**Fire-watch drone for recycling yards**

**Who and why**
- Recycling yards lose stock and buildings to smouldering fires that nobody sees at night.
- We need a quadcopter that patrols by itself, spots heat and smoke gases, and reports over the mobile network.
- We are a young firm. The first aircraft must be with pilot customers within four months, and the sensors will change after their first season.

**Volume and cost**
- 50 aircraft a year.
- Build cost: €7,500 or less each.

**Flight**
- Fire-sensing payload: 1 kg, housing included.
- 30 minutes of hover per charge, drawing 850 W or less.
- 44.4 V lithium supply, to suit our chargers.
- Peak thrust at least twice the take-off weight, for gusts.
- Take-off mass: 10 kg or less.
- A single battery fault must not prevent a powered landing.

**On the ground**
- Parks, ready to fly, under an existing weather cover 1.4 m square and 520 mm high inside.
- At least 100 mm of clearance under the payload, for debris on the pad.
- Survives landings at 1 m/s without damage.
- Batteries changed in gloves, without tools, in under a minute.

**Environment**
- Outdoors, −20 to 45 °C, in rain and dust.
- Visible from every side in the dark.

**Making it**
- Our workshop and its suppliers cover casting, machining, composites, welding, sheet metal, moulding, polymer printing, electronics assembly and surface finishing.

**Design reasoning**

**Thirty minutes from 850 W**

Piece by piece I estimate 8.7 kg, which is 85.3 N, or 21.3 N a rotor. A 24-inch propeller sweeps 0.292 m², so the air passes it at √(21.3 / (2 × 1.225 × 0.292)) = 5.5 m/s. That takes 117 W of ideal power. With a figure of merit of 0.7 and a drive efficiency of 83%, both assumed, it becomes 201 W a rotor and 804 W in all. Electronics add about 25 W. Propellers of 22 inches would need 24/22 as much, 877 W before any electronics. Propellers of 26 inches, with the same gap between tips, would span 1.42 m and miss the cover.

The motors therefore stand on a 1,000 mm diagonal, 707 mm apart. The tips clear each other by 97 mm and the discs span 1,317 mm. Folding arms would park smaller, but the cover doesn't need it and hinges add play.

**Rotors that hang**

Each propeller sits directly on a 130 rpm/V outrunner. Hover takes 167 W at 2,620 rpm, or 0.61 N m, against a rated 0.8. At the controller's limit the motor gives 0.073 N m/A × 18 A = 1.3 N m. That makes 21.3 × 1.3 / 0.61 = 45 N at about 3,830 rpm, and four rotors give 182 N. With 22-inch propellers the 4,300 rpm limit would come first, at 40 N a rotor.

The tips, 42 mm below the arm axes, pass under the body's corners, which reach 25 mm down there. Full thrust puts 23 N on each blade. If the blade is as stiff as solid laminate of 60 GPa, that curves it to a mean radius of about 4.7 m and lifts the tip by 290² / (2 × 4,700) = 9 mm. Of the 17 mm, 8 remain, and the pull of the spin, left out here, straightens the blade.

The motors hang under the arms. The fast wash then leaves without striking the tubes, and the pod tops are free for two satellite antennas with open sky. Upright motors would take that place. Each speed controller lies on its motor's aluminium mount through a thermal pad, so heat leaves through metal, and the pod cover is slotted. A controller in the body would need three heavy phase wires down each arm instead of two supply wires.

**Arms that must not ring at 44 Hz**

Strength doesn't settle the arm. At its design load the tube sees 45 N × 316 mm at the outer clamp, which is 14 MPa in a 28 × 2 mm carbon tube good for 600. Stiffness does settle it. With 110 GPa the tip has 145 N/mm, and about 0.45 kg there rings at 90 Hz if the clamp is rigid. A 20 × 1.5 mm tube would ring at 47 Hz, too near the hover speed of 44 Hz. With real clamps and plates I estimate 73 Hz for the chosen tube.

Two clamps 56 mm apart hold each tube. The thrust loads them with 302 N and 257 N. A dowel in the inner clamp keeps the motor upright.

**Two plates instead of one**

One 2 mm plate would take the arm's 14.4 N m in bending. Across a 49 mm beam with two screw holes that is about 540 MPa, above the roughly 475 MPa at which 7075-T6 yields. Two plates with their mid-planes 40 mm apart carry the same moment as a push and a pull of 360 N, under 10 MPa. In the lower plate unbroken diagonal beams join opposite arms; in the upper one they part round an opening for the flight controller.

Carbon laminate would be lighter. The 10 kg limit leaves room for aluminium, which costs less to buy and cut and lets the board standoffs clinch straight into the sheet. The frame plates are 7075-T6 because landings bend them. The plates under the flight controller, above the sensor box and inside it are 6061-T6.

**Legs set by the payload**

The sensor box is 184 mm high and hangs under the belly. The legs put its floor 116 mm above the ground. Two splayed legs of 20 mm carbon tube, each with a 480 mm skid, stand at the sides and leave the view ahead free. Milled blocks over the leg sockets pass each leg's moment to both plates. The window corners beside them have a 10 mm radius, because the plates flex there in a landing.

**Two packs on deck**

Two packs of 44.4 V and 6 Ah hold 533 Wh. Four fifths of that is 426 Wh, or 30 minutes at 850 W. Hover draws 19 A, which either pack can pass through its own 40 A fuse. Ideal diodes keep a failed pack from loading the good one.

The packs lie side by side. Stacked, they would raise the top from 471 to about 541 mm, too tall for the cover. Each slides rearward on a T rail whose heads grip only over the last 40 mm of travel, then meets a connector that floats by 0.7 mm. One captive thumb screw locks it. Latches would be quicker, but they would be more small parts to develop.

**A box that can change**

The sensor box comes off with four screws and one plug, so a new sensor set leaves the aircraft alone. A gimbal would steady the picture, but it adds motors and cost. Fixed cameras will do: the thermal one looks 22.5° forward of straight down through germanium, since glass blocks its wavelengths, and the colour one looks straight down.

Four hollow silicone mounts of 2.5 N/mm carry the 1 kg at 16 Hz, well below the rotors. If a mount tears, a 15 mm washer on each hanger can't pass the frame's 12 mm hole. The flight controller has its own gel mounts and bounces at 22 Hz.

**Fifty a year, four months to the first**

The cost aim and the date rule out injection moulds for the large shells. Shells, pods, battery cases and box are sintered from PA12, mostly with 1.8 to 2 mm walls. The process allows T grooves and hidden ribs without slides. Where a nylon part takes a screw that is undone for routine service, it has a metal insert or nut. Plates stay flat, so a laser finishes their outlines. Clamps and leg fittings are milled from bar; motor mounts are turned and then milled. Tubes come cut and drilled. Only the rubber skid caps need a mould, a simple two-part one.

**Wires, rain and service**

Supply, signal and lamp wires run inside each arm through grommets. The board in the middle gives every arm a 20 A fuse. The body splits at arm level, where 3 mm sponge in a 2.1 mm groove is squeezed by 30%. The belly openings stay unsealed, to drain and vent.

Assembly starts with the lower plate, its saddles and the lower shell, then the legs' sockets and the boards. Arms are built and tested on the bench, laid in from above and clamped. The upper plate, upper shell, battery tray, legs and sensor box follow, and the propellers go on last. An arm is replaced whole, but the tray, upper shell and upper plate must come off first. I accept that for a stiff closed frame.

**Against the brief**

- **Patrol, heat, smoke gases and mobile reports:** flight controller, satellite receivers, thermal camera, sensor board and LTE modem are in the design. The software and what the sensors can detect from the air are still to be proven.
- **Payload:** 1 kg is the box's budget; to be weighed.
- **Hover power and 30 minutes:** not shown yet. I calculate 804 + 25 = 829 W and 31 minutes, but a figure of merit of 0.68 instead of 0.7 would already exceed 850 W. A hover test must settle it; if it misses, the aircraft must lose mass. Propellers of 22 inches would draw 902 W, last 28 minutes and miss both. How far the blades bend at full thrust must be measured on the bench before the first flight. Cold cells will give less, so the 30 minutes stay open at −20 °C: does the buyer accept that, or must the packs be warmed before take-off?
- **44.4 V supply:** met, with 12 cells × 3.7 V in series.
- **Thrust:** open, at a calculated 182 / 85.3 = 2.1 times the weight, where 22-inch propellers would give 1.9. That rests on the assumed figure of merit and drops below twice at 0.65, so the thrust is to be measured. If it falls short, the controllers' 18 A limit must rise, as far as the motors' heat allows.
- **Mass:** met, at about 8.7 kg of the 10 allowed.
- **Battery fault:** hover is within one pack's fuse, but full thrust is not and could blow it in the air. Once a pack fails, the flight controller therefore holds the draw to 36 A. That leaves about 1.5 times the weight in thrust, so less for gusts. Whether the limit acts before the fuse blows is to be tested.
- **Cover:** met, at 1,317 mm square and 471 mm high, inside 1,400 and 520.
- **Clearance:** met, at 114 mm under the rim of the lower window, where 100 are needed.
- **Landing at 1 m/s:** met by calculation, to be drop-tested. I estimate 290 MPa in the plates, which yield at 475. Over 28 mm skid caps the T-joints would sit only 3.4 mm off the ground and touch above about 0.75 m/s. They need 3.4 / 0.75 = 4.5 mm. The 34 mm caps have 9 mm of rubber under the tube instead of 6 and may give more, up to 4.5 × √(9 / 6) = 5.5 mm, but they leave 6.4 mm. After 1.5 m/s the plates need inspection.
- **Battery change, rain, dust, temperature and lamps:** to be tested. Each pod has an outward-facing red lamp.
- **Build cost:** not costed, so the €7,500 is unproven until the parts list has been priced. Printing, flat plates, stock tubes and fixed cameras serve it.
- **Four months:** to be confirmed with suppliers.

The main doubt is vibration. I estimate that the whole frame twists at 54 Hz. That is 23% above hover, where 22-inch propellers would leave 4%, but the rotors still pass it on the way to full thrust, so the first airframe gets a tap test and a run-up through that speed. If it shakes there, the frame must be stiffened. Full thrust on one arm alone would also strain the nylon tray and upper shell, and that needs a test too.

design.py (build123d, millimetres) builds the pieces and their assembly, and ends with product, the parts list, where each made piece names the folder of its shop programs. Its other words: bodies: what moves as one, the first standing still; joins: how the copies of a body hold; joints: a tree, each at 0 in the pose drawn; order: each copy with the way it comes from, and how far; show: about six seconds of the product at work; yearly: how many are made in a year; spec: the ratings, loads, sizes and flows of such a product; drives: what moves each axis; balances: it walks, flies, swims or balances; harnesses: wires and cables with their ends, holds and runs, cut to length. Part 1 of 3:

FILE: design.py
"""Fire detection quadcopter: four hanging rotors, two batteries on deck, a sensor box between the skids."""
import functools
import math

from build123d import *


# ---- Layout. The skids run along y; the cameras look toward -y.
ARM_Z = 338                                  # arm axes above the floor
MOTOR_R = 500
ARM_ANGLES = (225, 135, 45, 315)             # rotors 1 to 4; 1 and 3 turn anticlockwise and carry the antennas
BLADE_ANGLES = (-35, 20, 50, 85)             # each propeller against its arm
SHEET = 2                                    # all aluminium plates
CLEAR = {2: 2.4, 3: 3.4, 4: 4.5}             # clearance holes
SINK_D = 6.9                                 # countersink for ISO 10642 M3
CLINCH_HOLE = 4.2                            # shanks of the self-clinching M3 standoffs and nuts
PCB, BOARD_STANDOFF, TAPE = 1.6, 8, 1
GASKET_W, GASKET_T, GROOVE_W, GROOVE_DEPTH = 4, 3, 4.4, 2.1   # closed-cell sponge, squeezed by 30%
GASKET_IN = 3.6                              # from the skin to the middle of a gasket

# ---- Body, with z from the arm axes
HULL = [(-32, 137, 163, 1), (-7, 160, 191, 0.4), (10, 160, 191, 0), (33, 156, 188, -0.4), (40, 149, 181, -1)]  # z, half across flats and corners, rise of the inside in walls
NOSE = [(158, 54, -31.5, 34, 22), (193, 38, -26, 31, 17), (222, 17, -17, 17, 9)]   # radius, half width, bottom, top, bevel
HULL_CORNER, SHELL_WALL, RIM_W, RIM_H = 20, 1.8, 7, 4
BELLY, DECK = HULL[0][0], HULL[-1][0]


def four(x, y):
    return [(sx * x, sy * y) for sy in (-1, 1) for sx in (-1, 1)]


SHELL_SCREWS = four(100, 149) + four(149, 100)
BELLY_SCREWS = four(80, 133)
BUTTONS, BUTTON_D, BUTTON_L = [(-112, 44), (-112, -44)], 12, 16   # safety button and power switch, on deck above the rotors
AERIALS, AERIAL_L = [(-38, 120), (38, 120)], 135             # half-wave radio aerials, upright behind the sensor box
SEAL_R, SEAL_D, SEAL_L, SEAL_SEAT = 214, 34.6, 5, 32.8   # sponge ring round each arm, which the seam's gaskets meet
LEAD_WAY, LEAD_WAY_Y, COAMING_T, COAMING_H = (44, 22, 6), 105, 1.5, 8   # battery leads pass the deck inside a rain collar
LEAD_PITCH, LEAD_HOLE, LEAD_LEDGE = 11, 4.3, 1.5             # a split grommet on a ledge closes each collar
UMBILICAL_AT = (20, -90)                     # payload plug

# ---- Frame
PLATE_FLAT, PLATE_CORNER, PLATE_TAB, PLATE_RING = 140, 158, 186, 13
BEAM_W, SPINE_HALF, LEG_WINDOW_R = 49, 25, 10   # ring and spines flex round the legs' windows in a landing
WINDOW_EDGE, BEAM_SIDE = PLATE_FLAT - PLATE_RING, BEAM_W * math.sqrt(0.5)
CLAMP_W, CLAMP_H, CLAMP_T, CLAMP_GAP, CLAMP_BOLT = 46, 19, 8, 0.6, 18.5
CLAMP_R, CAP_SCREW, HEAD_HOLE = (124, 180), 9.5, 8
DOWEL_D, SPACER_D, SPACER_THREAD = 3, 10, 11
TRAY_POST = (4, 7, 16, 8)                    # hexagon standoff: thread, flats, length, stud
BLOCK_BACK, BLOCK_FRONT, BLOCK_EAR = -15, -1, (13, 10)       # leg block, with x outward from the leg socket
LOWER_Z, UPPER_Z = -CLAMP_H - SHEET, CLAMP_H  # undersides of the two plates
POWER_HALF, POWER_HOLES = 62, four(42, 14)   # octagonal distribution board
POWER_TAB, TAB_HOLES = (30, 114), [(-25, 88), (25, 88)]      # its rear tab takes the packs: half width, end
POWER_Z = LOWER_Z + BOARD_STANDOFF
DAMPER_D, DAMPER_H, DAMPER_STUD = 8, 15, 6   # gel mounts: the flight controller bounces at 22 Hz
PILOT_PLATE_Z = POWER_Z + PCB + DAMPER_H
PILOT = (70, 44, 15)                         # flight controller
PILOT_PORTS = {"power 1": (-16, -1, 6), "signal": (0, -1, 8), "power 2": (16, -1, 6), "radio": (0, 1, 4)}   # x, side, pins
RECEIVER, RECEIVER_X = (34, 44, 12), 89
RADIO, RADIO_AT = (56, 28, 13), (0, 130)
TAPE_PAD = (30, 26)
PORT_Z, PORT_OUT = 5, 1                      # JST GH sockets of the bought units: height, and how far they stand out
PAYLOAD_HOLES, PAYLOAD_GAP = four(50, 86), 15
CUSHION_D, CUSHION_H, CUSHION_NECK = 20, 14, 12              # hollow mounts, squeezed by the sensor box, which bounces at 16 Hz
HANGER = (3, 5, 31)                          # round standoff through each mount: thread, diameter, length
CATCH = (3.2, 15, 1)                         # its washer is too large for the frame's hole

# ---- Arm and pod, with x outward from the motor axis
TUBE_D, TUBE_WALL, TUBE_START, TUBE_L = 28, 2, 114, 344      # carbon: an arm rings at 73 Hz, the rotors hover at 44
TUBE_END = TUBE_START + TUBE_L - MOTOR_R
SLEEVE_START, SLEEVE_STEP, SLEEVE_END = -87, -58, -36
SLEEVE_D, MOUNT_D, SLEEVE_BORE, THROAT_D, THROAT_END = 32, 36, 28.1, 11, -33
SLEEVE_SCREWS, SLEEVE_FLAT, FLAT_END, FLAT_R, SLEEVE_SOLE = (-80, -68), 15.5, -64, 5, -16.3
PADDLE_END, PADDLE_BOTTOM, PADDLE_TOP = 31, -7, -2
INSERT_D, INSERT_BORE, INSERT_L, INSERT_FLANGE = 23.8, 14, 43, (27.6, 1.5)   # threaded liner of the tube's end
BUNG_T, BUNG_HOLE, TIP_BUNG_X = 6, 7.5, -58
MOTOR_HOLES = four(12.5 * math.sqrt(0.5), 12.5 * math.sqrt(0.5))   # four M3 on a 25 mm circle
POD_POSTS, POD_FOOT, COVER_SCREWS = four(24, 12.5), 3.5, [(-4, -28), (-4, 28)]
ESC, ESC_X, ESC_PAD = (30, 56, 13), 2.5, 0.5                 # it lies across the paddle
POD_D, POD_WALL, POD_BOTTOM, POD_TOP, POD_EDGE = 80, 2, -24, 22, 4
POD_CEILING, BRIDGE_T = POD_TOP - POD_WALL, 4
HUMP_X, HUMP_TOP, HUMP_HALF = 20, 31, 12
VENT_GROUPS, VENT_PITCH, VENT, VENT_LEAN = (30, 78, 126), 10, (25, 3), 13
LENS_W, LENS_H, LAMP_Z = 20, 7, 24
LAMP_BOARD, LAMP_X, LAMP_HOLE_Y, LAMP_HOLE_Z = (23, 19), 29, 8, 13
LAMP_BOARD_Z = 18.5
COLLAR_D, COLLAR_TOP, COLLAR_FLARE, SPIGOT_D, SPIGOT_H = 38, 33, 3.5, 33.2, 9
RADOME_D, RADOME_TIP_D, RADOME_TOP, RADOME_WALL = 37, 34, 121, 1.7
ANTENNA_SCREWS, ANTENNA_LEAD_Z = [(0, -9), (0, 9)], -5.5
BELL_D, STATOR_D, STACK, SLOTS, MAGNETS = 68, 60, (-26, -16), 24, 28
SHAFT_D, BEARING_Z, PHASE_Y, PHASE_TAB = 6, (-15, -29), 22.5, 13
PROP_SEAT, PROP_HUB, PROP_SCREWS = -39, (30, 9), [(0, -9), (0, 9)]
PROP_PITCH = 7.2 * 25.4
BLADE = [(8, 22, 7), (30, 27, 6.5), (60, 41, 5), (109, 52, 4.4), (164, 49, 3.7), (218, 40, 2.8), (267, 29, 2.2), (295, 19, 1.6), (304, 8, 1)]   # radius, chord, thickness
WASHER, WASHER_BORE = (27, 4), SHAFT_D + 0.2

# ---- Landing gear, with z up the leg from the skid's axis
SKID_X, SPLAY = 223, 18
LEG_D, LEG_L, SKID_D, SKID_L = 20, 294, 16, 470
LEG_WALL, SKID_WALL = 1.5, 2                                 # carbon
CAP_D, CAP_L, CAP_FLOOR, CAP_BORE = 34, 32, 5, SKID_D - 0.4   # thick enough to keep the tees off the ground in a landing
LEG_RISE = ARM_Z + LOWER_Z - CAP_D / 2
LEG_TOP_X = SKID_X - LEG_RISE * math.tan(math.radians(SPLAY))
SOCKET_D, SOCKET_L, SOCKET_BORE, SOCKET_DEPTH, SOCKET_BARREL = 28, 48, 20.05, 36, 39
SOCKET_EARS, SOCKET_HOLE, LUG_X, LUG_W, LUG_BLEND = 48, (6, 19), -26, 12, 8.5
PINCH_AT, SLIT_W, SLIT_SAW, SLIT_END, WING_Z = (-21, 8), 1.5, 50, (-31, 16), 22
SOCKET_Z = LEG_RISE / math.cos(math.radians(SPLAY)) - SOCKET_L
LEG_START = SOCKET_Z + SOCKET_DEPTH - LEG_L
TEE_D, TEE_H, TEE_STUB_D, TEE_L, TEE_BORE = 24, 36, 20, 42, SKID_D + 0.15
TEE_BLOCK, TEE_SHOULDER, TEE_KEEL = 25, 11, 2                # the middle: its side, its top, and the centre of its round underside
TEE_LUG_X, TEE_BLEND, TEE_EAR, TEE_PINCH_AT = -22, 5.5, (20.5, 31.5), (-17, 26)
TEE_SAW, TEE_SLIT_END = 63, (-22, 43)

# ---- Batteries, with z from the tray's top and y from the pack's middle
PACK_W, PACK_L, PACK_H, PACK_X, PACK_FRONT = 85, 215, 70, 46.5, -129
PACK_Y, PACK_WALL, LID_T, TRAY_T = PACK_FRONT + PACK_L / 2, 1.8, 2.5, 2
RAIL, RAIL_PLAY = (12, 17, 10), 0.3                          # T rail: half widths of stem and head, height
RAIL_UNDER, RAIL_GRIP, LEAD_IN = 6, 40, (3, 12)              # the head holds only a pack's ends, and all entries taper
RAIL_ROOF = RAIL[2] + RAIL_PLAY + PACK_WALL
CELLS, CELLS_Y, CELL_PAD = (67, 172, 52), -10, (60, 120, 5)
SIDE_PAD = (48, 160, 10)                                     # the pads are of open-cell foam, 5 kPa as squeezed: the stack may swell by a tenth
PACK_RIM, TONGUE, BOND_LINE = 5.4, (1.4, 2), 0.5             # the lid's tongues hook into a groove of the rim and keep the walls in
BREATHER_D, BREATHER_Y = 3, 86                               # the sealed pack breathes into its rail's tunnel
PACK_SCREWS = four(PACK_W / 2 - 5, PACK_L / 2 - 5)
CONTACT_Z, CONTACT_SCREW, CONTACT_WALL = 30, 15.5, 3.5       # XT90 panel connectors
CONTACT_BODY, DOCK_WALL, DOCK_GAP = (21, 10), 6, 1
SHOULDER, FLOAT = (4, 5), 0.7                                # the tray's connectors float on shoulder screws
DOCK_SEAL, DOCK_RECESS = (40, 20), 1                         # sponge that centres each and seals it to its pack
LUG_OUT, LUG_TOP, KEEPER_Z = 12, 41, 60
STRAP_W, STRAP_T, STRAP_GRIP, STRAP_START, STRAP_TAIL, STRAP_HOLE = 25, 1.5, 1.3, 20, 66, 3.2
STRAP_BENDS = [(80, 14), (30, 200), (-20, 20)]               # angle and middle radius
STRAP_STRAIGHTS = (52, 8)
STRAP_SCREWS = [(x, z) for z in (25, 34) for x in (-8, 8)]
FITTING_SCREWS = [*STRAP_SCREWS, (0, 14)]
FITTING_Y = -PACK_L / 2 - LUG_OUT - STRAP_GRIP
ANCHOR_SCREWS, ANCHOR = [(-7.5, 82), (7.5, 82)], (30, 14)
LOCK_Z, LOCK_HEAD, LOCK_L, LOCK_RELIEF = 4.5, (10, 15), 14, (3, 8.5)   # undone, the thread idles between nut and fitting
WAVE_WASHER, SEALING_WASHER = (4.3, 9, 0.5), (3.2, 7, 0.5)   # DIN 137 M4 and nylon M3: bore, outside, thickness
LOCK_NUT, LOCK_NUT_IN = (7, 3.2), 7                          # ISO 4032 M4, in a pocket of the rail
TRAY_HALF = PACK_X + PACK_W / 2
TRAY_SCREWS = [(x, y) for y in (-118, 68) for x in (-PACK_X, PACK_X)]
BULKHEAD_Y = PACK_FRONT + PACK_L + DOCK_GAP
HOOD_Y, HOOD_TOP_END, HOOD_END, HOOD_H = BULKHEAD_Y + CONTACT_WALL, 96, 136, 68
HOOD_SCREWS = [(-76, 30), (0, 55), (76, 30)]
HOOD_WALL, HOOD_PLAY, HOOD_FLANGE, HOOD_SEAL_IN = 2, 0.3, 9, 5.4   # the hood laps the bulkhead and is sealed to its back

# ---- Sensor box, with z from its top
BOX_Z = ARM_Z + LOWER_Z - PAYLOAD_GAP - SHEET
BOX_HALF, BOX_FRONT, BOX_STEP, BOX_REAR = 59, -108, -16, 104
BOX_CHIN, BOX_FLOOR, BOX_WALL, BOX_LID, BOX_PANEL = -142, -184, 2, 6, 2.5
BOX_L, BOX_Y = BOX_REAR - BOX_FRONT, (BOX_REAR + BOX_FRONT) / 2
WEDGE_HALF, WEDGE_ANGLE, WINDOW_ALONG, NADIR_Y = 46, 22.5, 36, 84
BOX_SCREWS, BOX_SEAT, BOSS_ENDS = [(x, y) for y in (-93, 89) for x in (-63.5, 63.5)], -12, (-62, -18)
LID_SCREWS = four(49.5, 25)
BEZEL_D, BEZEL_T, BEZEL_SPIGOT, BEZEL_L, BEZEL_BORE, PANE = 26, 1.5, 23, 4, 17, (20, 2)
BEZEL_SEAT = PANE[0] + 0.4
CAMERA_POST, CAMERA_BACK, CAMERA_SCREWS = 18, 40, [(-8, -8), (8, 8)]
SHELF, SHELF_Z = (89, 196), -92
SHELF_SCREWS = [(x, y + BOX_Y) for x, y in four(36, 93)]
COMPUTER, COMPUTER_Y, COMPUTER_HOLES = (66, 72), 46, four(28.5, 24)
COMPUTER_PORTS = {"board": (-22, 8), "thermal": (-6, 4), "colour": (6, 4), "modem": (22, 4)}   # x, pins
SENSOR_BOARD, SENSOR_AT, SENSOR_HOLES = 42, (-22, -62), four(16.5, 16.5)
MODEM, MODEM_AT = (32, 46, 10), (22, -62)
LOUVRE, LOUVRE_PITCH, LOUVRE_FALL, LOUVRE_Z = (22, 14, 3), 7, 40, -65   # air for gas sensor and computer; they fall outward to shed rain
WHIP_AT, WHIP_OUT, WHIP_L, WHIP_LEAN = (-63, -69), 16, 84, 31
SMA_HOLE, NOTCH_X, NOTCH_Y, GRILLE_AT, GRILLE_SLOT = 6.7, 25, -63, (-8, 58), (2, 16)

# ---- Ways that a piece's z may point, and plain features
DOWN, TO_X, TO_MINUS_X, TO_Y, TO_MINUS_Y = Rot(180, 0, 0), Rot(0, 90, 0), Rot(0, -90, 0), Rot(-90, 0, 0), Rot(90, 0, 0)
STANDING = (Align.CENTER, Align.CENTER, Align.MIN)
CUT = Mode.SUBTRACT
DIAGONALS = [Rot(0, 0, a) for a in ARM_ANGLES]
SIDES = [Rot(0, 0, 0), Rot(0, 0, 180)]
PORTHOLES = [Pos(0, BOX_FRONT, BOX_CHIN) * Rot(-WEDGE_ANGLE, 0, 0) * Pos(0, WINDOW_ALONG, 0), Pos(0, NADIR_Y, BOX_FLOOR)]   # z inward


def post(d, z0, z1, at=((0, 0),), mode=Mode.ADD):
    with Locations(*[(x, y, z0) for x, y in at]):
        Cylinder(d / 2, z1 - z0, align=STANDING, mode=mode)


def bore(d, z0, z1, at=((0, 0),)):
    post(d, z0, z1, at, CUT)


def block(w, l, z0, z1, at=((0, 0),), mode=Mode.ADD):
    with Locations(*[(x, y, z0) for x, y in at]):
        Box(w, l, z1 - z0, align=STANDING, mode=mode)


def sunk_holes(z, depth, at=((0, 0),), d=CLEAR[3]):
    """Holes for M3 countersunk screws, down from z."""
    sink = (SINK_D - d) / 2
    bore(d, z - depth, z, at)
    with Locations(*[(x, y, z - sink) for x, y in at]):
        Cone(d / 2, SINK_D / 2, sink, align=STANDING, mode=CUT)


def turned(points, axis=Axis.Z, mode=Mode.ADD):
    """Revolves an outline of (radius, length along the axis)."""
    with BuildSketch(Plane.XZ if axis == Axis.Z else Plane.YX) as outline:
        Polygon(*points, align=None)
    revolve(outline.sketch, axis, mode=mode)


def prism(plane, points, amount, both=False, mode=Mode.ADD):
    with BuildSketch(plane) as outline:
        Polygon(*points, align=None)
    extrude(outline.sketch, amount, dir=plane.z_dir, both=both, mode=mode)


def tapered(sections, x=0, mode=Mode.ADD):
    """A bar along y through rectangles of (y, half width, bottom, top)."""
    faces = []
    for y, half, z0, z1 in sections:
        with BuildSketch(Plane.XZ.offset(-y)) as section:
            Polygon((x - half, z0), (x + half, z0), (x + half, z1), (x - half, z1), align=None)
        faces.append(section.sketch)
    loft(faces, ruled=True, mode=mode)


def band(outline, outer, inner, z):
    """The strip between two distances inside an outline, at height z."""
    with BuildSketch(Plane.XY.offset(z)) as strip:
        add(Face(outline.outer_wire().offset_2d(-outer)))
        add(Face(outline.outer_wire().offset_2d(-inner)), mode=CUT)
    return strip.sketch


def octagon(flat, corner):
    e = corner * math.sqrt(2) - flat
    return [(flat, -e), (flat, e), (e, flat), (-e, flat), (-flat, e), (-flat, -e), (-e, -flat), (e, -flat)]


def gh_socket(pins):
    """A JST GH socket whose mouth is at z = PORT_OUT."""
    block(1.25 * pins + 3.2, 5.6, -3.5, PORT_OUT)
    block(1.25 * pins + 1.6, 4.4, PORT_OUT - 3.2, PORT_OUT, mode=CUT)


def make_pad(w, l, t):
    with BuildPart() as pad:
        with BuildSketch():
            RectangleRounded(w, l, 2)
        extrude(amount=t)
    return pad.part


# ================================================================ Body
@functools.cache
def skin(wall=0):
    """The body's outside, or the room that lies so far inside it."""
    with BuildPart() as nose:
        for r, half, z0, z1, bevel in NOSE:
            w, lo, hi, c = half - 1.2 * wall, z0 + wall, z1 - wall, bevel - wall / 2
            with BuildSketch(Plane.YZ.offset(min(r, NOSE[-1][0] - wall))):
                Polygon((w, lo + c), (w, hi - c), (w - c, hi), (c - w, hi), (-w, hi - c), (-w, lo + c), (c - w, lo), (w - c, lo), align=None)
        loft(ruled=True)
    with BuildPart() as body:
        for z, flat, corner, rise in HULL:
            with BuildSketch(Plane.XY.offset(z + rise * wall)) as level:
                Polygon(*octagon(flat - wall, corner - wall), align=None)
                fillet(level.vertices(), HULL_CORNER - wall)
        loft(ruled=True)
        with Locations(*DIAGONALS):
            add(nose.part)
    return body.part


@functools.cache
def seam():
    """The body's outline at the level of the arms."""
    with BuildSketch() as outline:
        Polygon(*octagon(*HULL[1][1:3]), align=None)
        fillet(outline.vertices(), HULL_CORNER)
        with Locations(*DIAGONALS):
            Polygon(*[(r, -half) for r, half, *_ in NOSE], *[(r, half) for r, half, *_ in NOSE[::-1]], align=None)
    return outline.face()


def seam_strips(width, short):
    """Four strips along the seam, from arm to arm."""
    ring = band(seam(), GASKET_IN - width / 2, GASKET_IN + width / 2, 0)
    with BuildSketch() as strips:
        add(ring)
        with Locations(*DIAGONALS[:2]):
            Rectangle(MOTOR_R, TUBE_D + 2 * short, mode=CUT)
    return strips.sketch


@functools.cache
def shell():
    """Both shells in one, with the rim and the screw pillars that they share."""
    outside, room, rim = skin(), skin(SHELL_WALL), band(seam(), 1, RIM_W, -RIM_H)
    with BuildPart() as hollow:
        add(room)
        extrude(rim, 2 * RIM_H - 1, dir=(0, 0, 1), mode=CUT)
        bore(10, BELLY, DECK, SHELL_SCREWS)
        bore(9, BELLY, LOWER_Z, BELLY_SCREWS)
        bore(14, BELLY, BELLY + BOX_WALL, AERIALS)
        bore(20, DECK - 3, DECK, BUTTONS)
        bore(16, DECK - 3, DECK, TRAY_SCREWS)
        with Locations(*DIAGONALS):
            block(20, 70, BELLY, DECK, [(SEAL_R + 8, 0)], CUT)
    with BuildPart() as both:
        add(outside)
        add(hollow.part, mode=CUT)
        with Locations(*[arm * TO_X * Rot(0, 0, 45) for arm in DIAGONALS]):
            bore(TUBE_D + 1.2, PLATE_TAB, NOSE[-1][0] + 1)
            bore(SEAL_SEAT, SEAL_R - 0.2, SEAL_R + SEAL_L + 0.2)
    return both.part


def make_lower_shell():
    whole, grooves = shell(), seam_strips(GROOVE_W, 1.8)
    with BuildPart() as lower:
        add(whole)
        split(bisect_by=Plane.XY, keep=Keep.BOTTOM)
        extrude(grooves, GROOVE_DEPTH, dir=(0, 0, -1), mode=CUT)
        bore(6.6, BELLY, -RIM_H, SHELL_SCREWS)
        bore(3.8, -RIM_H, 0, SHELL_SCREWS)
        bore(4, LOWER_Z - 5.5, LOWER_Z, BELLY_SCREWS)
        bore(14, BELLY, LOWER_Z, PAYLOAD_HOLES)              # the belly's openings are unsealed: they drain and vent the body
        bore(26, BELLY, LOWER_Z, [UMBILICAL_AT])
        bore(SMA_HOLE, BELLY, LOWER_Z, AERIALS)
        half = [(LUG_X - 2.5, LUG_W / 2 + 1), (-SOCKET_D / 2 - 1, SOCKET_EARS / 2 + 1), (SOCKET_D / 2 + 5.5, SOCKET_EARS / 2 + 1)]
        with BuildSketch(Plane.XY.offset(BELLY)) as openings:   # for the leg sockets
            with Locations(*[side * Pos(LEG_TOP_X, 0) for side in SIDES]):
                Polygon(*[(x, -y) for x, y in half], *half[::-1], align=None)
            fillet(openings.vertices(), 2)
        extrude(amount=LOWER_Z - BELLY, mode=CUT)
    return lower.part


def lead_ways(more, z):
    w, l, corner = LEAD_WAY
    with BuildSketch(Plane.XY.offset(z)) as ways:
        with Locations((-PACK_X, LEAD_WAY_Y), (PACK_X, LEAD_WAY_Y)):
            RectangleRounded(w + 2 * more, l + 2 * more, corner + more)
    return ways.sketch


def make_upper_shell():
    whole, collars, seats, ways = shell(), lead_ways(COAMING_T, DECK), lead_ways(0, DECK + COAMING_H), lead_ways(-LEAD_LEDGE, DECK + COAMING_H)
    with BuildPart() as upper:
        add(whole)
        split(bisect_by=Plane.XY, keep=Keep.TOP)
        bore(4, 0, 6, SHELL_SCREWS)
        bore(5, UPPER_Z, DECK, TRAY_SCREWS)
        bore(BUTTON_D + 0.4, UPPER_Z, DECK, BUTTONS)
        extrude(collars, COAMING_H)
        extrude(seats, -BUNG_T, mode=CUT)
        extrude(ways, -COAMING_H - 4, mode=CUT)
    return upper.part


def make_lead_grommet():
    """One of two halves, which close round a battery lead along y = 0."""
    w, l, corner = LEAD_WAY
    with BuildPart() as half:
        with BuildSketch():
            RectangleRounded(w + 0.8, l + 0.8, corner + 0.4)
        extrude(amount=BUNG_T)
        bore(LEAD_HOLE, 0, BUNG_T, [(-LEAD_PITCH / 2, 0), (LEAD_PITCH / 2, 0)])
        block(2 * w, l, 0, BUNG_T, [(0, -l / 2)], CUT)
    return half.part


def make_shell_gasket():
    strip = seam_strips(GASKET_W, 2.6).faces().sort_by(Axis.X)[-1]
    with BuildPart() as gasket:
        extrude(strip, GASKET_T, dir=(0, 0, 1))
    return gasket.part


def make_arm_seal():
    return make_ring(TUBE_D - 0.4, SEAL_D, SEAL_L)


def frame_outline(front, rear):
    """A ring and two unbroken diagonal beams, with spines to the legs."""
    with BuildSketch() as windows:
        for sy, half in ((-1, front), (1, rear)):
            Polygon(*([(x, sy * y) for x, y in half] + [(-x, sy * y) for x, y in half[::-1]])[::sy], align=None)
        for sx, sy in four(1, 1):
            Polygon(*[(sx * x, sy * y) for x, y in ((SPINE_HALF + BEAM_SIDE, SPINE_HALF), (WINDOW_EDGE, SPINE_HALF), (WINDOW_EDGE, WINDOW_EDGE - BEAM_SIDE))][::sx * sy], align=None)
        fillet([v for v in windows.vertices() if abs(v.X) < abs(v.Y)], 6)
        fillet([v for v in windows.vertices() if abs(v.X) > abs(v.Y)], LEG_WINDOW_R)
    with BuildSketch() as outline:
        Polygon(*octagon(PLATE_FLAT, PLATE_CORNER), align=None)
        with Locations(*DIAGONALS[:2]):
            Rectangle(2 * PLATE_TAB, BEAM_W)
        fillet(outline.vertices(), 6)
        add(windows.sketch, mode=CUT)
        with Locations(*BLOCK_BOLTS, *TRAY_SCREWS):
            Circle(CLEAR[4] / 2, mode=CUT)
    return outline.sketch


def beam_edge(y):
    return y - BEAM_SIDE, y


def clamp_holes(d, across):
    with Locations(*DIAGONALS):
        bore(d, 0, SHEET, [(r, y) for r in CLAMP_R for y in (-across, across)])


def make_lower_plate():
    outline = frame_outline(*([beam_edge(46), beam_edge(y), (beam_edge(y)[0], far)] for y, far in ((68, WINDOW_EDGE), (50, 112))))
    with BuildPart() as plate:
        extrude(outline, SHEET)
        clamp_holes(CLEAR[4], CLAMP_BOLT)
        bore(CLEAR[4], 0, SHEET, SOCKET_SCREWS)
        bore(CUSHION_NECK, 0, SHEET, PAYLOAD_HOLES)
        bore(14, 0, SHEET, AERIALS)
        bore(3.8, 0, SHEET, BELLY_SCREWS)
        bore(CLINCH_HOLE, 0, SHEET, POWER_HOLES + TAB_HOLES)
    return plate.part


def make_upper_plate():
    """The clamp screws' heads pass it, so the arms stay clamped without it."""
    outline = frame_outline(*([beam_edge(56), beam_edge(far)] for far in (110, WINDOW_EDGE)))
    with BuildPart() as plate:
        with BuildSketch():
            add(outline)
            RectangleRounded(PILOT[0] + 8, PILOT[1] + 8, 7, mode=CUT)
            with Locations((-RECEIVER_X, 0), (RECEIVER_X, 0)):
                RectangleRounded(38, 28, 8, mode=CUT)
        extrude(amount=SHEET)
        clamp_holes(HEAD_HOLE, CLAMP_BOLT)
        clamp_holes(CLEAR[4], CAP_SCREW)
    return plate.part


def make_clamp_half(saddle):
    """Lies with the tube's axis along z and its back toward +y. The saddle takes clamp screws and dowel, the cap the upper plate's screws."""
    with BuildPart() as half:
        with BuildSketch() as outline:
            with Locations((0, CLAMP_GAP / 2)):
                Rectangle(CLAMP_W, CLAMP_H - CLAMP_GAP / 2, align=(Align.CENTER, Align.MIN))
            Circle(TUBE_D / 2, mode=CUT)
            fillet(outline.vertices(), 0.8)
        extrude(amount=CLAMP_T / 2, both=True)
        with Locations(TO_Y):
            bore(4 if saddle else CLEAR[4], 0, CLAMP_H, [(-CLAMP_BOLT, 0), (CLAMP_BOLT, 0)])
            if saddle:
                bore(DOWEL_D, 0, CLAMP_H)
            else:
                bore(4, 0, CLAMP_H, [(-CAP_SCREW, 0), (CAP_SCREW, 0)])
    return half.part


def make_leg_block():
    """Stands along y over a leg socket, and passes the leg's moment to both plates."""
    height, (tip, ear) = 2 * CLAMP_H, BLOCK_EAR
    with BuildPart() as leg_block:
        with BuildSketch() as outline:
            Polygon((BLOCK_BACK, 0), (tip, 0), (tip, ear), (BLOCK_FRONT, ear), (BLOCK_FRONT, height), (BLOCK_BACK, height), align=None)
            inside, *outside = outline.vertices().sort_by_distance((BLOCK_FRONT, ear))
            fillet(outside, 0.8)
            fillet(outline.vertices().sort_by_distance(inside)[0], 3.4)
        extrude(amount=CLAMP_T / 2, both=True)
        with Locations(TO_Y):
            bore(CLEAR[4], 0, height, [(-SOCKET_HOLE[0], 0), (SOCKET_HOLE[0], 0)])
    return leg_block.part


def make_frame_spacer():
    """Ties both plates together under the battery tray."""
    length = 2 * CLAMP_H
    with BuildPart() as spacer:
        post(SPACER_D, 0, length)
        chamfer(spacer.edges().filter_by(GeomType.CIRCLE), 0.3)
        bore(3.3, 0, length)
        bore(4, 0, SPACER_THREAD)
        bore(4, length - SPACER_THREAD, length)
    return spacer.part


def power_outline():
    corners, (half, rear) = octagon(POWER_HALF, POWER_HALF), POWER_TAB
    root = POWER_HALF * math.sqrt(2) - half
    return [*corners[:2], (half, root), (half, rear), (-half, rear), (-half, root), *corners[4:]]


def make_power_board():
    with BuildPart() as board:
        prism(Plane.XY, power_outline(), PCB)
        bore(3.2, 0, PCB, POWER_HOLES + TAB_HOLES)
    return board.part


def make_pilot_plate():
    with BuildPart() as plate:
        with BuildSketch():
            RectangleRounded(96, PILOT[1] - 2, 6)
        extrude(amount=SHEET)
        bore(CLEAR[3], 0, SHEET, POWER_HOLES)
    return plate.part


def make_flight_controller():
    w, l, h = PILOT
    with BuildPart() as unit:
        block(w, l, 0, h)
        fillet(unit.edges().filter_by(Axis.Z), 3)
        chamfer(unit.edges().group_by(Axis.Z)[-1], 2)
        for x, side, pins in PILOT_PORTS.values():
            with Locations(Pos(x, side * l / 2, PORT_Z) * Rot(-90 * side, 0, 0)):
                gh_socket(pins)
        with Locations(*[side * Pos(w / 2, 0, PORT_Z) * Plane.YZ.location for side in SIDES]):
            gh_socket(4)
    return unit.part


def make_module(size, socket, *aerials):
    """A cased radio unit with a four-pin socket, and U.FL jacks on its top."""
    with BuildPart() as unit:
        block(size[0], size[1], 0, size[2])
        fillet(unit.edges().filter_by(Axis.Z), 3)
        chamfer(unit.edges().group_by(Axis.Z)[-1], 1)
        with Locations(socket):
            gh_socket(4)
        post(2, size[2], size[2] + PORT_OUT, aerials)
    return unit.part


def make_damper():
    """A gel bobbin with a stud at each end."""
    r = DAMPER_D / 2
    with BuildPart() as damper:
        turned([(0, 0), (r, 0), (r, 2), (0.84 * r, DAMPER_H / 2), (r, DAMPER_H - 2), (r, DAMPER_H), (0, DAMPER_H)])
        post(3, -DAMPER_STUD, DAMPER_H + DAMPER_STUD)
    return damper.part


def make_cushion():
    """A hollow silicone mount that stands on z = 0, with its groove in the lower plate."""
    r, neck, top, waist = CUSHION_D / 2, CUSHION_NECK / 2, CUSHION_H, CUSHION_H / 2
    with BuildPart() as cushion:
        with BuildSketch(Plane.XZ):
            with BuildLine():
                Polyline((neck - 1, 1), (neck - 1, -SHEET - 2), (neck, -SHEET - 2), (neck + 1, -SHEET), (neck, -SHEET), (neck, 0), (r - 2, 0))
                ThreePointArc((r - 2, 0), (r, waist), (r - 2.5, top))
                Polyline((r - 2.5, top), (HANGER[1] / 2, top), (HANGER[1] / 2, top - 2), (r - 3.5, top - 2))
                ThreePointArc((r - 3.5, top - 2), (r - 1.8, waist), (neck - 1, 1))
            make_face()
        revolve(axis=Axis.Z)
    return cushion.part


def make_button(pins):
    """z = 0 is the deck; a JST PH socket opens at the lower end."""
    r = BUTTON_D / 2
    with BuildPart() as button:
        turned([(0, -BUTTON_L), (r, -BUTTON_L), (r, 0), (r + 2.5, 0), (r + 2.5, 1.5), (r + 1, 3), (r, 3), (r, 6), (r - 1, 7), (0, 7)])
        block(2 * pins + 2.2, 4.9, -BUTTON_L, 5 - BUTTON_L, mode=CUT)
    return button.part


def make_aerial():
    """Screws onto an SMA jack along z."""
    with BuildPart() as aerial:
        turned([(0, 3), (4.8, 3), (4.8, 22), (4, 26), (3.2, AERIAL_L - 1.5), (2, AERIAL_L), (0, AERIAL_L)])
        bore(6.35, 3, 8)
    return aerial.part


# ================================================================ Arms and pods
def make_tube(d, wall, length, holes=()):
    """Along z, with cross holes (z, angle, diameter) in one wall each."""
    with BuildPart() as tube:
        post(d, 0, length)
        bore(d - 2 * wall, 0, length)
        for z, angle, size in holes:
            with Locations(Pos(0, 0, z) * Rot(0, 0, angle) * TO_X):
                bore(size, 0, d)
    return tube.part


# The dowel is in the inner clamp, where the tube is not bent.
ARM_HOLES = [(CLAMP_R[0] - TUBE_START, 0, DOWEL_D + 0.1)] + [(MOTOR_R + x - TUBE_START, a, CLEAR[3]) for x in SLEEVE_SCREWS for a in (90, 270)]
LEG_HOLES = [(LEG_L - SOCKET_DEPTH + WING_Z, 0, CLEAR[4])]


def make_arm_tube():
    return make_tube(TUBE_D, TUBE_WALL, TUBE_L, ARM_HOLES)


def make_tube_liner():
    """z = 0 is the tube's end; the liner lies toward -z."""
    r, (flange, t) = INSERT_D / 2, INSERT_FLANGE
    with BuildPart() as liner:
        turned([(INSERT_BORE / 2, -INSERT_L), (r - 0.8, -INSERT_L), (r, 0.8 - INSERT_L), (r, 0), (flange / 2, 0), (flange / 2, t - 0.5), (flange / 2 - 0.5, t), (INSERT_BORE / 2, t)])
        with Locations(*[Pos(0, 0, x - TUBE_END) * TO_Y for x in SLEEVE_SCREWS]):
            bore(3, -r, r)
    return liner.part


def make_bung(seat):
    with BuildPart() as bung:
        post(seat + 0.8, 0, BUNG_T)
        bore(BUNG_HOLE, 0, BUNG_T)
    return bung.part


def make_motor_mount():
    r, big, inner, floor = SLEEVE_D / 2, MOUNT_D / 2, SLEEVE_BORE / 2, TUBE_END + INSERT_FLANGE[1]
    point = THROAT_D / 2 / math.tan(math.radians(59))
    with BuildPart() as mount:
        turned([(inner + 0.5, SLEEVE_START), (r - 0.5, SLEEVE_START), (r, SLEEVE_START + 0.5), (r, SLEEVE_STEP), (big, SLEEVE_STEP + big - r), (big, PADDLE_END), (0, PADDLE_END),
                (0, THROAT_END + point), (THROAT_D / 2, THROAT_END), (THROAT_D / 2, floor), (inner, floor), (inner, SLEEVE_START + 0.5)], Axis.X)
        middle, length = [((SLEEVE_END + PADDLE_END) / 2, 0)], PADDLE_END - SLEEVE_END
        block(length, MOUNT_D + 2, PADDLE_TOP, MOUNT_D, middle, CUT)
        block(length, MOUNT_D + 2, -MOUNT_D, PADDLE_BOTTOM, middle, CUT)
        block(-2 * SLEEVE_STEP, MOUNT_D, -MOUNT_D, SLEEVE_SOLE, mode=CUT)
        with BuildSketch():                                  # flats under the sleeve's screws
            for side in (-1, 1):
                y = side * (SLEEVE_FLAT + FLAT_R)
                SlotCenterPoint((SLEEVE_START, y), (FLAT_END, y), 2 * FLAT_R)
        extrude(amount=r, both=True, mode=CUT)
        sunk_holes(PADDLE_TOP, PADDLE_TOP - PADDLE_BOTTOM, MOTOR_HOLES)
        bore(3, PADDLE_BOTTOM, PADDLE_TOP, POD_POSTS)
        with Locations(TO_Y):
            bore(CLEAR[3], -big, big, [(x, 0) for x in SLEEVE_SCREWS])
    return mount.part


def make_speed_controller():
    with BuildPart() as unit:
        block(ESC[0], ESC[1], 0, ESC[2])
        fillet(unit.edges().filter_by(Axis.Z), 2)
        block(1.2, ESC[1], ESC[2] - 1, ESC[2], [(x, 0) for x in range(-9, 10, 3)], CUT)
    return unit.part


def make_pod_frame():
    """Holds the speed controller down, and carries lamp board, antenna and cover."""
    under = POD_CEILING - BRIDGE_T
    with BuildPart() as frame:
        with BuildSketch(Plane.XY.offset(under)):
            Rectangle(2 * POD_POSTS[3][0], 2 * POD_POSTS[3][1] + 4)
            x, y = COVER_SCREWS[1]
            SlotCenterPoint((x, 0), (x, y), 12)
            Polygon((x + 4, y + 3), (x - 4, y + 3), (x - 16, 12), (x - 16, -12), (x - 4, -y - 3), (x + 4, -y - 3), (x + 24, -12), (x + 24, 12), align=None)
        extrude(amount=BRIDGE_T)
        post(8.6, PADDLE_TOP, POD_CEILING, POD_POSTS)
        post(9, POD_CEILING - 7, under, COVER_SCREWS)
        post(3.5, PADDLE_TOP + ESC_PAD + ESC[2], under, [(ESC_X + x, y) for x, y in four(12, 12.5)])
        block(7, 2 * POD_POSTS[3][1], LAMP_HOLE_Z - 3, POD_CEILING, [(LAMP_X - 3.5, 0)])
        block(10, 9, LAMP_HOLE_Z - 3, under, [(LAMP_X - 4, 0)], CUT)
        bore(6.2, PADDLE_TOP + POD_FOOT, POD_CEILING, POD_POSTS)
        bore(CLEAR[3], PADDLE_TOP, POD_CEILING, POD_POSTS)
        bore(CLEAR[3], under, POD_CEILING, ANTENNA_SCREWS)
        bore(7, under, POD_CEILING)
        bore(4, POD_CEILING - 7, POD_CEILING, COVER_SCREWS)
        with Locations(Plane.YZ):
            bore(1.7, LAMP_X - 7, LAMP_X, [(-LAMP_HOLE_Y, LAMP_HOLE_Z), (LAMP_HOLE_Y, LAMP_HOLE_Z)])
    return frame.part


def pod_body(wall):
    """The drum with its lamp housing, or the room inside them."""
    r, top, shoulder = POD_D / 2 - wall, POD_TOP - wall, POD_TOP - POD_EDGE - wall / 2
    with BuildPart() as body:
        prism(Plane.YZ.offset(HUMP_X + wall), [(-r, 12 - wall), (r, 12 - wall), (r, 16 - wall), (HUMP_HALF - wall / 4, HUMP_TOP - wall), (wall / 4 - HUMP_HALF, HUMP_TOP - wall), (-r, 16 - wall)], r)
        fillet(body.edges().filter_by(Axis.X).group_by(Axis.Z)[-1], 8 - wall)
        turned([(0, POD_BOTTOM - wall), (r + 5, POD_BOTTOM - wall), (r + 5, shoulder - 5), (r + shoulder - top, top), (0, top)])
        Cylinder(r, POD_D, rotation=(0, 0, 180), mode=Mode.INTERSECT)
    return body.part


def lens_outline(play):
    with BuildSketch(Plane.YZ.offset(LAMP_X)) as outline:
        with Locations((0, LAMP_Z)):
            RectangleRounded(LENS_W + play, LENS_H + play, 2.5)
    return outline.sketch


@functools.cache
def make_pod_cover():
    outside, room, window = pod_body(0), pod_body(POD_WALL), lens_outline(0.4)
    with BuildPart() as cover:
        with Locations(TO_MINUS_X):                          # hood over the sleeve
            post(MOUNT_D + 4.6, POD_D / 4, POD_D / 2 + 11)
            post(MOUNT_D + 7.6, POD_D / 2 + 6, POD_D / 2 + 11)   # and its bead
        chamfer(cover.edges().filter_by(GeomType.CIRCLE).group_by(SortBy.RADIUS)[-1], 1.2)
        split(bisect_by=Plane.XY.offset(3), keep=Keep.TOP)
        add(outside)
        add(room, mode=CUT)
        with BuildSketch(Plane.YZ.offset(-POD_D / 4)):
            SlotCenterPoint((0, POD_BOTTOM), (0, 0), MOUNT_D + 0.6)
        extrude(amount=-POD_D / 2, mode=CUT)
        vents = [Rot(0, 0, side * (group + k * VENT_PITCH)) * Pos(POD_D / 2 - 5, 0, -1) * Plane.YZ.location * Rot(0, 0, 90 - side * VENT_LEAN)
                 for side in (-1, 1) for group in VENT_GROUPS for k in (-1, 0, 1)]
        with BuildSketch(*vents):
            SlotOverall(*VENT)
        extrude(amount=6, mode=CUT)
        extrude(window, POD_D / 4, mode=CUT)
        bore(CLEAR[3], POD_CEILING - 1, POD_TOP, COVER_SCREWS)
    return cover.part


def make_antenna_cover():
    plain = make_pod_cover()
    with BuildPart() as cover:
        add(plain)
        r, top = SPIGOT_D / 2, COLLAR_TOP + SPIGOT_H
        turned([(0, POD_TOP), (COLLAR_D / 2 + COLLAR_FLARE, POD_TOP), (COLLAR_D / 2, POD_TOP + COLLAR_FLARE), (COLLAR_D / 2, COLLAR_TOP - 0.6), (COLLAR_D / 2 - 0.6, COLLAR_TOP),
                (r, COLLAR_TOP), (r, top - 0.6), (r - 0.6, top), (0, top)])
        bore(SPIGOT_D - 3.6, POD_CEILING - 1, top)
    return cover.part


def make_radome():
    height = RADOME_TOP - COLLAR_TOP
    with BuildPart() as radome:
        for wall, mode in ((0, Mode.ADD), (RADOME_WALL, CUT)):
            with BuildSketch(Plane.XZ) as outline:
                Polygon((0, 0), (RADOME_D / 2 - wall, 0), (RADOME_D / 2 - wall, SPIGOT_H + 2), (RADOME_TIP_D / 2 - wall, height - wall), (0, height - wall), align=None)
                fillet(outline.vertices().group_by(Axis.Y)[-1].sort_by(Axis.X)[-1], 12 - wall)
            revolve(axis=Axis.Z, mode=mode)
    return radome.part


def make_lamp_lens():
    outline = lens_outline(0)
    with BuildPart() as lens:
        extrude(outline, POD_D / 4)
        post(POD_D + 1, 0, HUMP_TOP, mode=Mode.INTERSECT)
        bore(POD_D - 2 * POD_WALL, 0, HUMP_TOP)
    return lens.part


def make_lamp_board():
    with BuildPart() as board:
        block(*LAMP_BOARD, 0, PCB)
        bore(2.5, 0, PCB, [(side * LAMP_HOLE_Y, LAMP_HOLE_Z - LAMP_BOARD_Z) for side in (-1, 1)])
    return board.part


def make_helix_antenna():
    with BuildPart() as antenna:
        turned([(0, -7.5), (2.5, -7.5), (2.5, 0), (13.75, 0), (13.75, 12), (12.5, 14), (12.5, 56), (9.5, 59), (0, 59)])
        bore(3, 0, 6, ANTENNA_SCREWS)
    return antenna.part


def make_motor_stator():
    """Base, bearing tube and toothed stack, at their heights in the pod."""
    with BuildPart() as stator:
        with BuildSketch(Plane.XY.offset(STACK[0])):
            Circle(STATOR_D / 2)
            with PolarLocations(0, SLOTS, 180 / SLOTS):
                Polygon((20, -1.3), (28.6, -2.5), (28.8, -0.8), (31, -0.8), (31, 0.8), (28.8, 0.8), (28.6, 2.5), (20, 1.3), align=None, mode=CUT)
            with PolarLocations(13.5, 6):
                Circle(3, mode=CUT)
        extrude(amount=STACK[1] - STACK[0])
        post(34, PADDLE_BOTTOM - 5.6, PADDLE_BOTTOM)
        block(PHASE_TAB, 16, PADDLE_BOTTOM - 5.6, PADDLE_BOTTOM, [(0, PHASE_Y - 3)])
        post(19, BEARING_Z[1], PADDLE_BOTTOM)
        bore(13, BEARING_Z[1], PADDLE_BOTTOM)
        bore(15, BEARING_Z[0], PADDLE_BOTTOM)
        bore(15, BEARING_Z[1], BEARING_Z[1] + 5)
        bore(3, PADDLE_BOTTOM - 5.6, PADDLE_BOTTOM, MOTOR_HOLES)
    return stator.part


def make_motor_winding():
    with BuildPart() as coil:
        with BuildSketch(Plane.YZ.offset(21)):
            with Locations((0, sum(STACK) / 2)):
                RectangleRounded(5.2, STACK[1] - STACK[0] + 4.6, 2)
                Rectangle(2.7, STACK[1] - STACK[0], mode=CUT)
        extrude(amount=7)
    with BuildPart() as winding:
        with PolarLocations(0, SLOTS):
            add(coil.part)
        turned([(19.5, STACK[1] + 0.5), (22, STACK[1] + 0.5), (22, STACK[1] + 1.8), (19.5, STACK[1] + 1.8)])
    return winding.part


def make_motor_rotor():
    """Vented bell with its magnets, propeller seat, shaft and retainer."""
    r, can, rim, floor, shaft = BELL_D / 2, BELL_D / 2 - 1.6, STACK[1] + 2, BEARING_Z[1] - 1, SHAFT_D / 2
    clip, pilot = BEARING_Z[0] + 5, PROP_SEAT - PROP_HUB[1] - 2
    with BuildPart() as rotor:
        turned([(0, pilot), (shaft - 0.5, pilot), (shaft, pilot + 0.5), (shaft, PROP_SEAT), (15, PROP_SEAT), (16, floor - 4), (r - 3, floor - 2), (r, floor + 1), (r, rim), (can, rim),
                (can, floor + 2), (can - 2, floor), (4.2, floor), (4.2, BEARING_Z[1]), (shaft, BEARING_Z[1]), (shaft, clip), (4.2, clip), (4.2, clip + 1.5), (0, clip + 1.5)])
        with PolarLocations(STATOR_D / 2 + 0.4, MAGNETS):
            block(2.2, 5.2, *STACK, [(1.1, 0)])
        with BuildSketch(Plane.XY.offset(floor)):
            with PolarLocations(23.5, 6):
                SlotOverall(17, 10, rotation=90)
        extrude(amount=-6, mode=CUT)
        bore(3, PROP_SEAT, PROP_SEAT + 9, PROP_SCREWS)
    return rotor.part


def make_ring(inner, outer, height):
    with BuildPart() as ring:
        post(outer, 0, height)
        bore(inner, 0, height)
    return ring.part


def make_propeller(hand):
    """hand 1 lifts when it turns anticlockwise seen from above, -1 when clockwise. z = 0 is the hub's middle."""
    with BuildPart() as blade:
        for r, chord, thick in BLADE:
            twist = min(math.degrees(math.atan(PROP_PITCH / (2 * math.pi * r))), 0.7 * (r - BLADE[0][0]))
            camber = min(0.04, (r - BLADE[0][0]) / 1500) * chord
            back, face = ([(hand * u * chord, camber * arch + side * thick * full / 2) for u, arch, full in ((0.42, -0.3, 0), (0.32, 0.1, 0.75), (0.1, 0.6, 1), (-0.25, 0.5, 0.7), (-0.58, -0.3, 0.15))] for side in (1, -1))
            with BuildSketch(Plane.YZ.offset(r).location * Rot(0, 0, hand * twist)):
                with BuildLine():
                    Spline(*back[::-1], *face[1:])
                    Line(face[-1], back[-1])
                make_face()
        loft()
    with BuildPart() as propeller:
        Cylinder(PROP_HUB[0] / 2, PROP_HUB[1], rotation=(0, 0, 90))
        with Locations(*SIDES):
            add(blade.part)
        bore(SHAFT_D + 0.05, -PROP_HUB[1], PROP_HUB[1])
        bore(3.2, -PROP_HUB[1], PROP_HUB[1], PROP_SCREWS)
    return propeller.part


def make_propeller_washer():
    with BuildPart() as washer:
        post(WASHER[0], 0, WASHER[1])
        chamfer(washer.edges().sort_by(Axis.Z)[-1], 0.5)
        bore(WASHER_BORE, 0, WASHER[1])
        bore(CLEAR[3], 0, WASHER[1], PROP_SCREWS)
    return washer.part


# ================================================================ Landing gear
def socket_outline(ears, d=SOCKET_D, lug=LUG_X, blend=LUG_BLEND):
    """A barrel with its pinch lug, seen along the leg; with ears, the flange."""
    with BuildSketch() as outline:
        RectangleRounded(d, SOCKET_EARS, 4) if ears else Circle(d / 2)
        Rectangle(-lug, LUG_W, align=(Align.MAX, Align.CENTER))
        fillet([v for v in outline.vertices() if abs(abs(v.Y) - LUG_W / 2) < 0.01 and v.X > lug + 1], blend)
        fillet(outline.vertices().group_by(Axis.X)[0], 1)
    return outline.sketch


SOCKET_FACE = Pos(0, 0, SOCKET_L) * Rot(0, SPLAY, 0)         # where the socket lies on the lower plate


def make_leg_socket():
    """z runs up the leg from the mouth; the lug points inboard."""
    barrel, flange = socket_outline(False), socket_outline(True)
    with BuildPart() as socket:
        extrude(barrel, SOCKET_BARREL)
        extrude(flange.moved(Pos(0, 0, SOCKET_BARREL)), SOCKET_D)
        split(bisect_by=Plane(SOCKET_FACE), keep=Keep.BOTTOM)
        r = SOCKET_BORE / 2
        turned([(0, 0), (r + 0.6, 0), (r, 0.6), (r, SOCKET_DEPTH), (0, SOCKET_DEPTH)], mode=CUT)
        with BuildSketch(Plane.XZ):
            SlotCenterPoint((SLIT_END[0], 0), SLIT_END, SLIT_SAW)
        extrude(amount=SLIT_W / 2, both=True, mode=CUT)
        with Locations(Plane.XZ):
            bore(CLEAR[4], 0, LUG_W, [PINCH_AT])
            bore(4, -LUG_W, 0, [PINCH_AT])
        with Locations(Plane.YZ):
            bore(4, 0, SOCKET_D, [(0, WING_Z)])
        with Locations(SOCKET_FACE):
            bore(4, -15, 0, four(*SOCKET_HOLE))
    return socket.part


def make_leg_tube():
    return make_tube(LEG_D, LEG_WALL, LEG_L, LEG_HOLES)


def make_skid_tube():
    return make_tube(SKID_D, SKID_WALL, SKID_L)

def make_tee():
    """The skid is bonded in along x; the barrel is slit, and its ear pinches the leg."""
    barrel, half, r = socket_outline(False, TEE_D, TEE_LUG_X, TEE_BLEND), TEE_BLOCK / 2, SOCKET_BORE / 2
    with BuildPart() as tee:
        extrude(barrel.moved(Pos(0, 0, TEE_SHOULDER)), TEE_H - TEE_SHOULDER)
        for z0, z1 in ((TEE_SHOULDER, TEE_EAR[0]), (TEE_EAR[1], TEE_H)):
            block(TEE_BLOCK, TEE_BLOCK, z0, z1, [(-TEE_BLOCK, 0)], CUT)
        with BuildSketch(Plane.YZ):
            SlotCenterPoint((0, TEE_SHOULDER), (0, TEE_KEEL), TEE_BLOCK)
            with Locations((0, TEE_SHOULDER)):
                Rectangle(TEE_L, TEE_L, align=(Align.CENTER, Align.MIN), mode=CUT)
        extrude(amount=half, both=True)
        with Locations(TO_X):
            post(TEE_STUB_D, -TEE_L / 2, TEE_L / 2)
            bore(TEE_BORE, -TEE_L, TEE_L)
        turned([(0, LEG_START), (r, LEG_START), (r, TEE_H - 0.6), (r + 0.6, TEE_H), (0, TEE_H)], mode=CUT)
        with Locations(Plane.XZ):
            bore(TEE_SAW, -SLIT_W / 2, SLIT_W / 2, [TEE_SLIT_END])
            bore(CLEAR[4], -LUG_W, 0, [TEE_PINCH_AT])
            bore(4, 0, LUG_W, [TEE_PINCH_AT])
    return tee.part


def make_skid_cap():
    """z = 0 is the mouth; the bore is 0.4 under the tube."""
    with BuildPart() as cap:
        with BuildSketch(Plane.XZ) as outline:
            Polygon((0, 0), (CAP_D / 2 - 3, 0), (CAP_D / 2 - 0.3, 4), (CAP_D / 2, CAP_L / 2), (CAP_D / 2 - 0.4, CAP_L), (0, CAP_L), align=None)
            fillet(outline.vertices().group_by(Axis.Y)[-1].sort_by(Axis.X)[-1], 9)
        revolve(axis=Axis.Z)
        bore(CAP_BORE, 0, CAP_L - CAP_FLOOR)
    return cap.part


# ================================================================ Batteries
def rail(x):
    """The stem is full width only under the two heads; stem and heads taper toward the front."""
    (stem, head, top), (ease, run), nose = RAIL, LEAD_IN, PACK_Y + FITTING_Y
    front, rear = PACK_FRONT + RAIL_GRIP, BULKHEAD_Y - RAIL_GRIP
    tapered([(nose, stem - ease, 0, top - ease / 2), (nose + run, stem, 0, top), (front, stem, 0, top), (front + run, stem - ease, 0, top),
             (rear - run, stem - ease, 0, top), (rear, stem, 0, top), (BULKHEAD_Y, stem, 0, top)], x)
    for y in (PACK_FRONT, rear):
        tapered([(y, stem, RAIL_UNDER + ease / 2, top), (y + run, head, RAIL_UNDER, top), (y + RAIL_GRIP, head, RAIL_UNDER, top)], x)


def rail_groove():
    """Lips at both ends of a pack go under the rail's heads, and flare toward the rear. Drawn out by their length, the pack lifts off."""
    (stem, head, top), (ease, run), end = (size + RAIL_PLAY for size in RAIL), LEAD_IN, PACK_L / 2
    lip, front = RAIL_UNDER - RAIL_PLAY, RAIL_GRIP - end
    block(2 * stem, PACK_L, 0, top, mode=CUT)
    block(2 * head, PACK_L, lip, top, mode=CUT)
    block(2 * head, PACK_L - 2 * RAIL_GRIP, 0, top, mode=CUT)
    for y, mouth in ((front, 0), (end, ease)):
        tapered([(y - run, stem, 0, top), (y, stem + ease, 0, top)], mode=CUT)
        tapered([(y - run, head, lip, top), (y, head + mouth, lip - ease, top + mouth)], mode=CUT)


def make_battery_tray():
    """z = 0 is the face that the packs slide on."""
    nose, ways, lap = PACK_Y + FITTING_Y, lead_ways(COAMING_T + 0.8, 0), HOOD_WALL + HOOD_PLAY
    with BuildPart() as tray:
        with BuildSketch():
            with Locations((0, (PACK_FRONT + HOOD_END) / 2)):
                RectangleRounded(2 * TRAY_HALF, HOOD_END - PACK_FRONT, 2)
            with Locations((0, PACK_Y)):
                RectangleRounded(40, PACK_L - 30, 8, mode=CUT)
            add(ways, mode=CUT)
        extrude(amount=-TRAY_T)
        prism(Plane.YZ, [(PACK_FRONT, -1), (PACK_FRONT + 4, 0), (PACK_FRONT, 0)], TRAY_HALF, True, CUT)
        block(2 * (TRAY_HALF - lap), CONTACT_WALL, 0, HOOD_H - lap, [(0, BULKHEAD_Y + CONTACT_WALL / 2)])
        for x in (-PACK_X, PACK_X):
            block(2 * RAIL[0], 20, -TRAY_T, 0, [(x, nose + 10)])
            rail(x)
            block(2 * (RAIL[0] - LEAD_IN[0]) - 4, 168, -TRAY_T, RAIL[2] - 2, [(x, (TRAY_SCREWS[0][1] + TRAY_SCREWS[2][1]) / 2)], CUT)
            with Locations(Pos(x, nose, LOCK_Z) * TO_Y):
                bore(4.8, 0, LOCK_L)
            with BuildSketch(Plane(Pos(x, nose + LOCK_NUT_IN, LOCK_Z) * TO_Y)):
                RegularPolygon(LOCK_NUT[0] / 2 + 0.15, 6, major_radius=False, rotation=90)
                Rectangle(LOCK_NUT[0] + 0.3, RAIL[2], align=(Align.CENTER, Align.MAX))
            extrude(amount=LOCK_NUT[1] + 0.3, mode=CUT)
            with Locations(Pos(x, BULKHEAD_Y, CONTACT_Z) * TO_MINUS_Y):
                block(44, 18, -DOCK_WALL, 0)
                block(*(size + 2 * FLOAT + 0.2 for size in CONTACT_BODY), -DOCK_WALL, 0, mode=CUT)
                block(*(size + 0.4 for size in DOCK_SEAL), -DOCK_RECESS, 0, mode=CUT)
                bore(4, -DOCK_WALL, 0, CONTACT_SCREWS)
        bore(9, 1, RAIL[2], TRAY_SCREWS)
        bore(5, -TRAY_T, 1, TRAY_SCREWS)
        with Locations(Pos(0, BULKHEAD_Y, 0) * TO_MINUS_Y):
            sunk_holes(0, CONTACT_WALL, HOOD_SCREWS)
    return tray.part


def make_dock_seal():
    with BuildPart() as seal:
        with BuildSketch():
            RectangleRounded(*DOCK_SEAL, 2)
            RectangleRounded(*(size - 0.4 for size in CONTACT_BODY), 0.5, mode=CUT)
        extrude(amount=GASKET_T)
    return seal.part


def hood_arch(middle, width):
    """A strip up both sides of the hood and across its top, so far inside its skin."""
    outer, inner = ([(TRAY_HALF - d, 0), (TRAY_HALF - d, HOOD_H - d), (d - TRAY_HALF, HOOD_H - d), (d - TRAY_HALF, 0)] for d in (middle - width / 2, middle + width / 2))
    return outer + inner[::-1]


def make_contact_hood():
    wall = HOOD_WALL
    with BuildPart() as hood:
        prism(Plane.YZ, [(BULKHEAD_Y, 0), (HOOD_END, 0), (HOOD_END, 2), (HOOD_TOP_END, HOOD_H), (BULKHEAD_Y, HOOD_H)], TRAY_HALF, True)
        prism(Plane.YZ, [(BULKHEAD_Y, 0), (HOOD_END - wall, 0), (HOOD_END - wall, 1.5), (HOOD_TOP_END - 1, HOOD_H - wall), (BULKHEAD_Y, HOOD_H - wall)], TRAY_HALF - wall, True, CUT)
        prism(Plane.XZ.offset(-HOOD_Y), hood_arch(HOOD_FLANGE / 2, HOOD_FLANGE), -RIM_H)
        with Locations(Pos(0, HOOD_Y, 0) * TO_MINUS_Y):
            block(10, 10, -8, 0, HOOD_SCREWS)
            bore(4, -6, 0, HOOD_SCREWS)
        prism(Plane.XZ.offset(-HOOD_Y), hood_arch(HOOD_SEAL_IN, GROOVE_W), -GROOVE_DEPTH, mode=CUT)
    return hood.part


def make_hood_gasket():
    with BuildPart() as gasket:
        prism(Plane.XY, hood_arch(HOOD_SEAL_IN, GASKET_W), GASKET_T)
    return gasket.part


def lid_tongues(z, play=0, mode=Mode.ADD):
    """A tongue under each side of a pack's lid, down from z; with play, their grooves."""
    (w, h), x, y = TONGUE, PACK_W / 2 - PACK_WALL - 1, PACK_L / 2 - PACK_WALL - 1
    block(w + 2 * play, PACK_L - 24 + 2 * play, z - h - play, z, [(-x, 0), (x, 0)], mode)
    block(PACK_W - 24 + 2 * play, w + 2 * play, z - h - play, z, [(0, -y), (0, y)], mode)
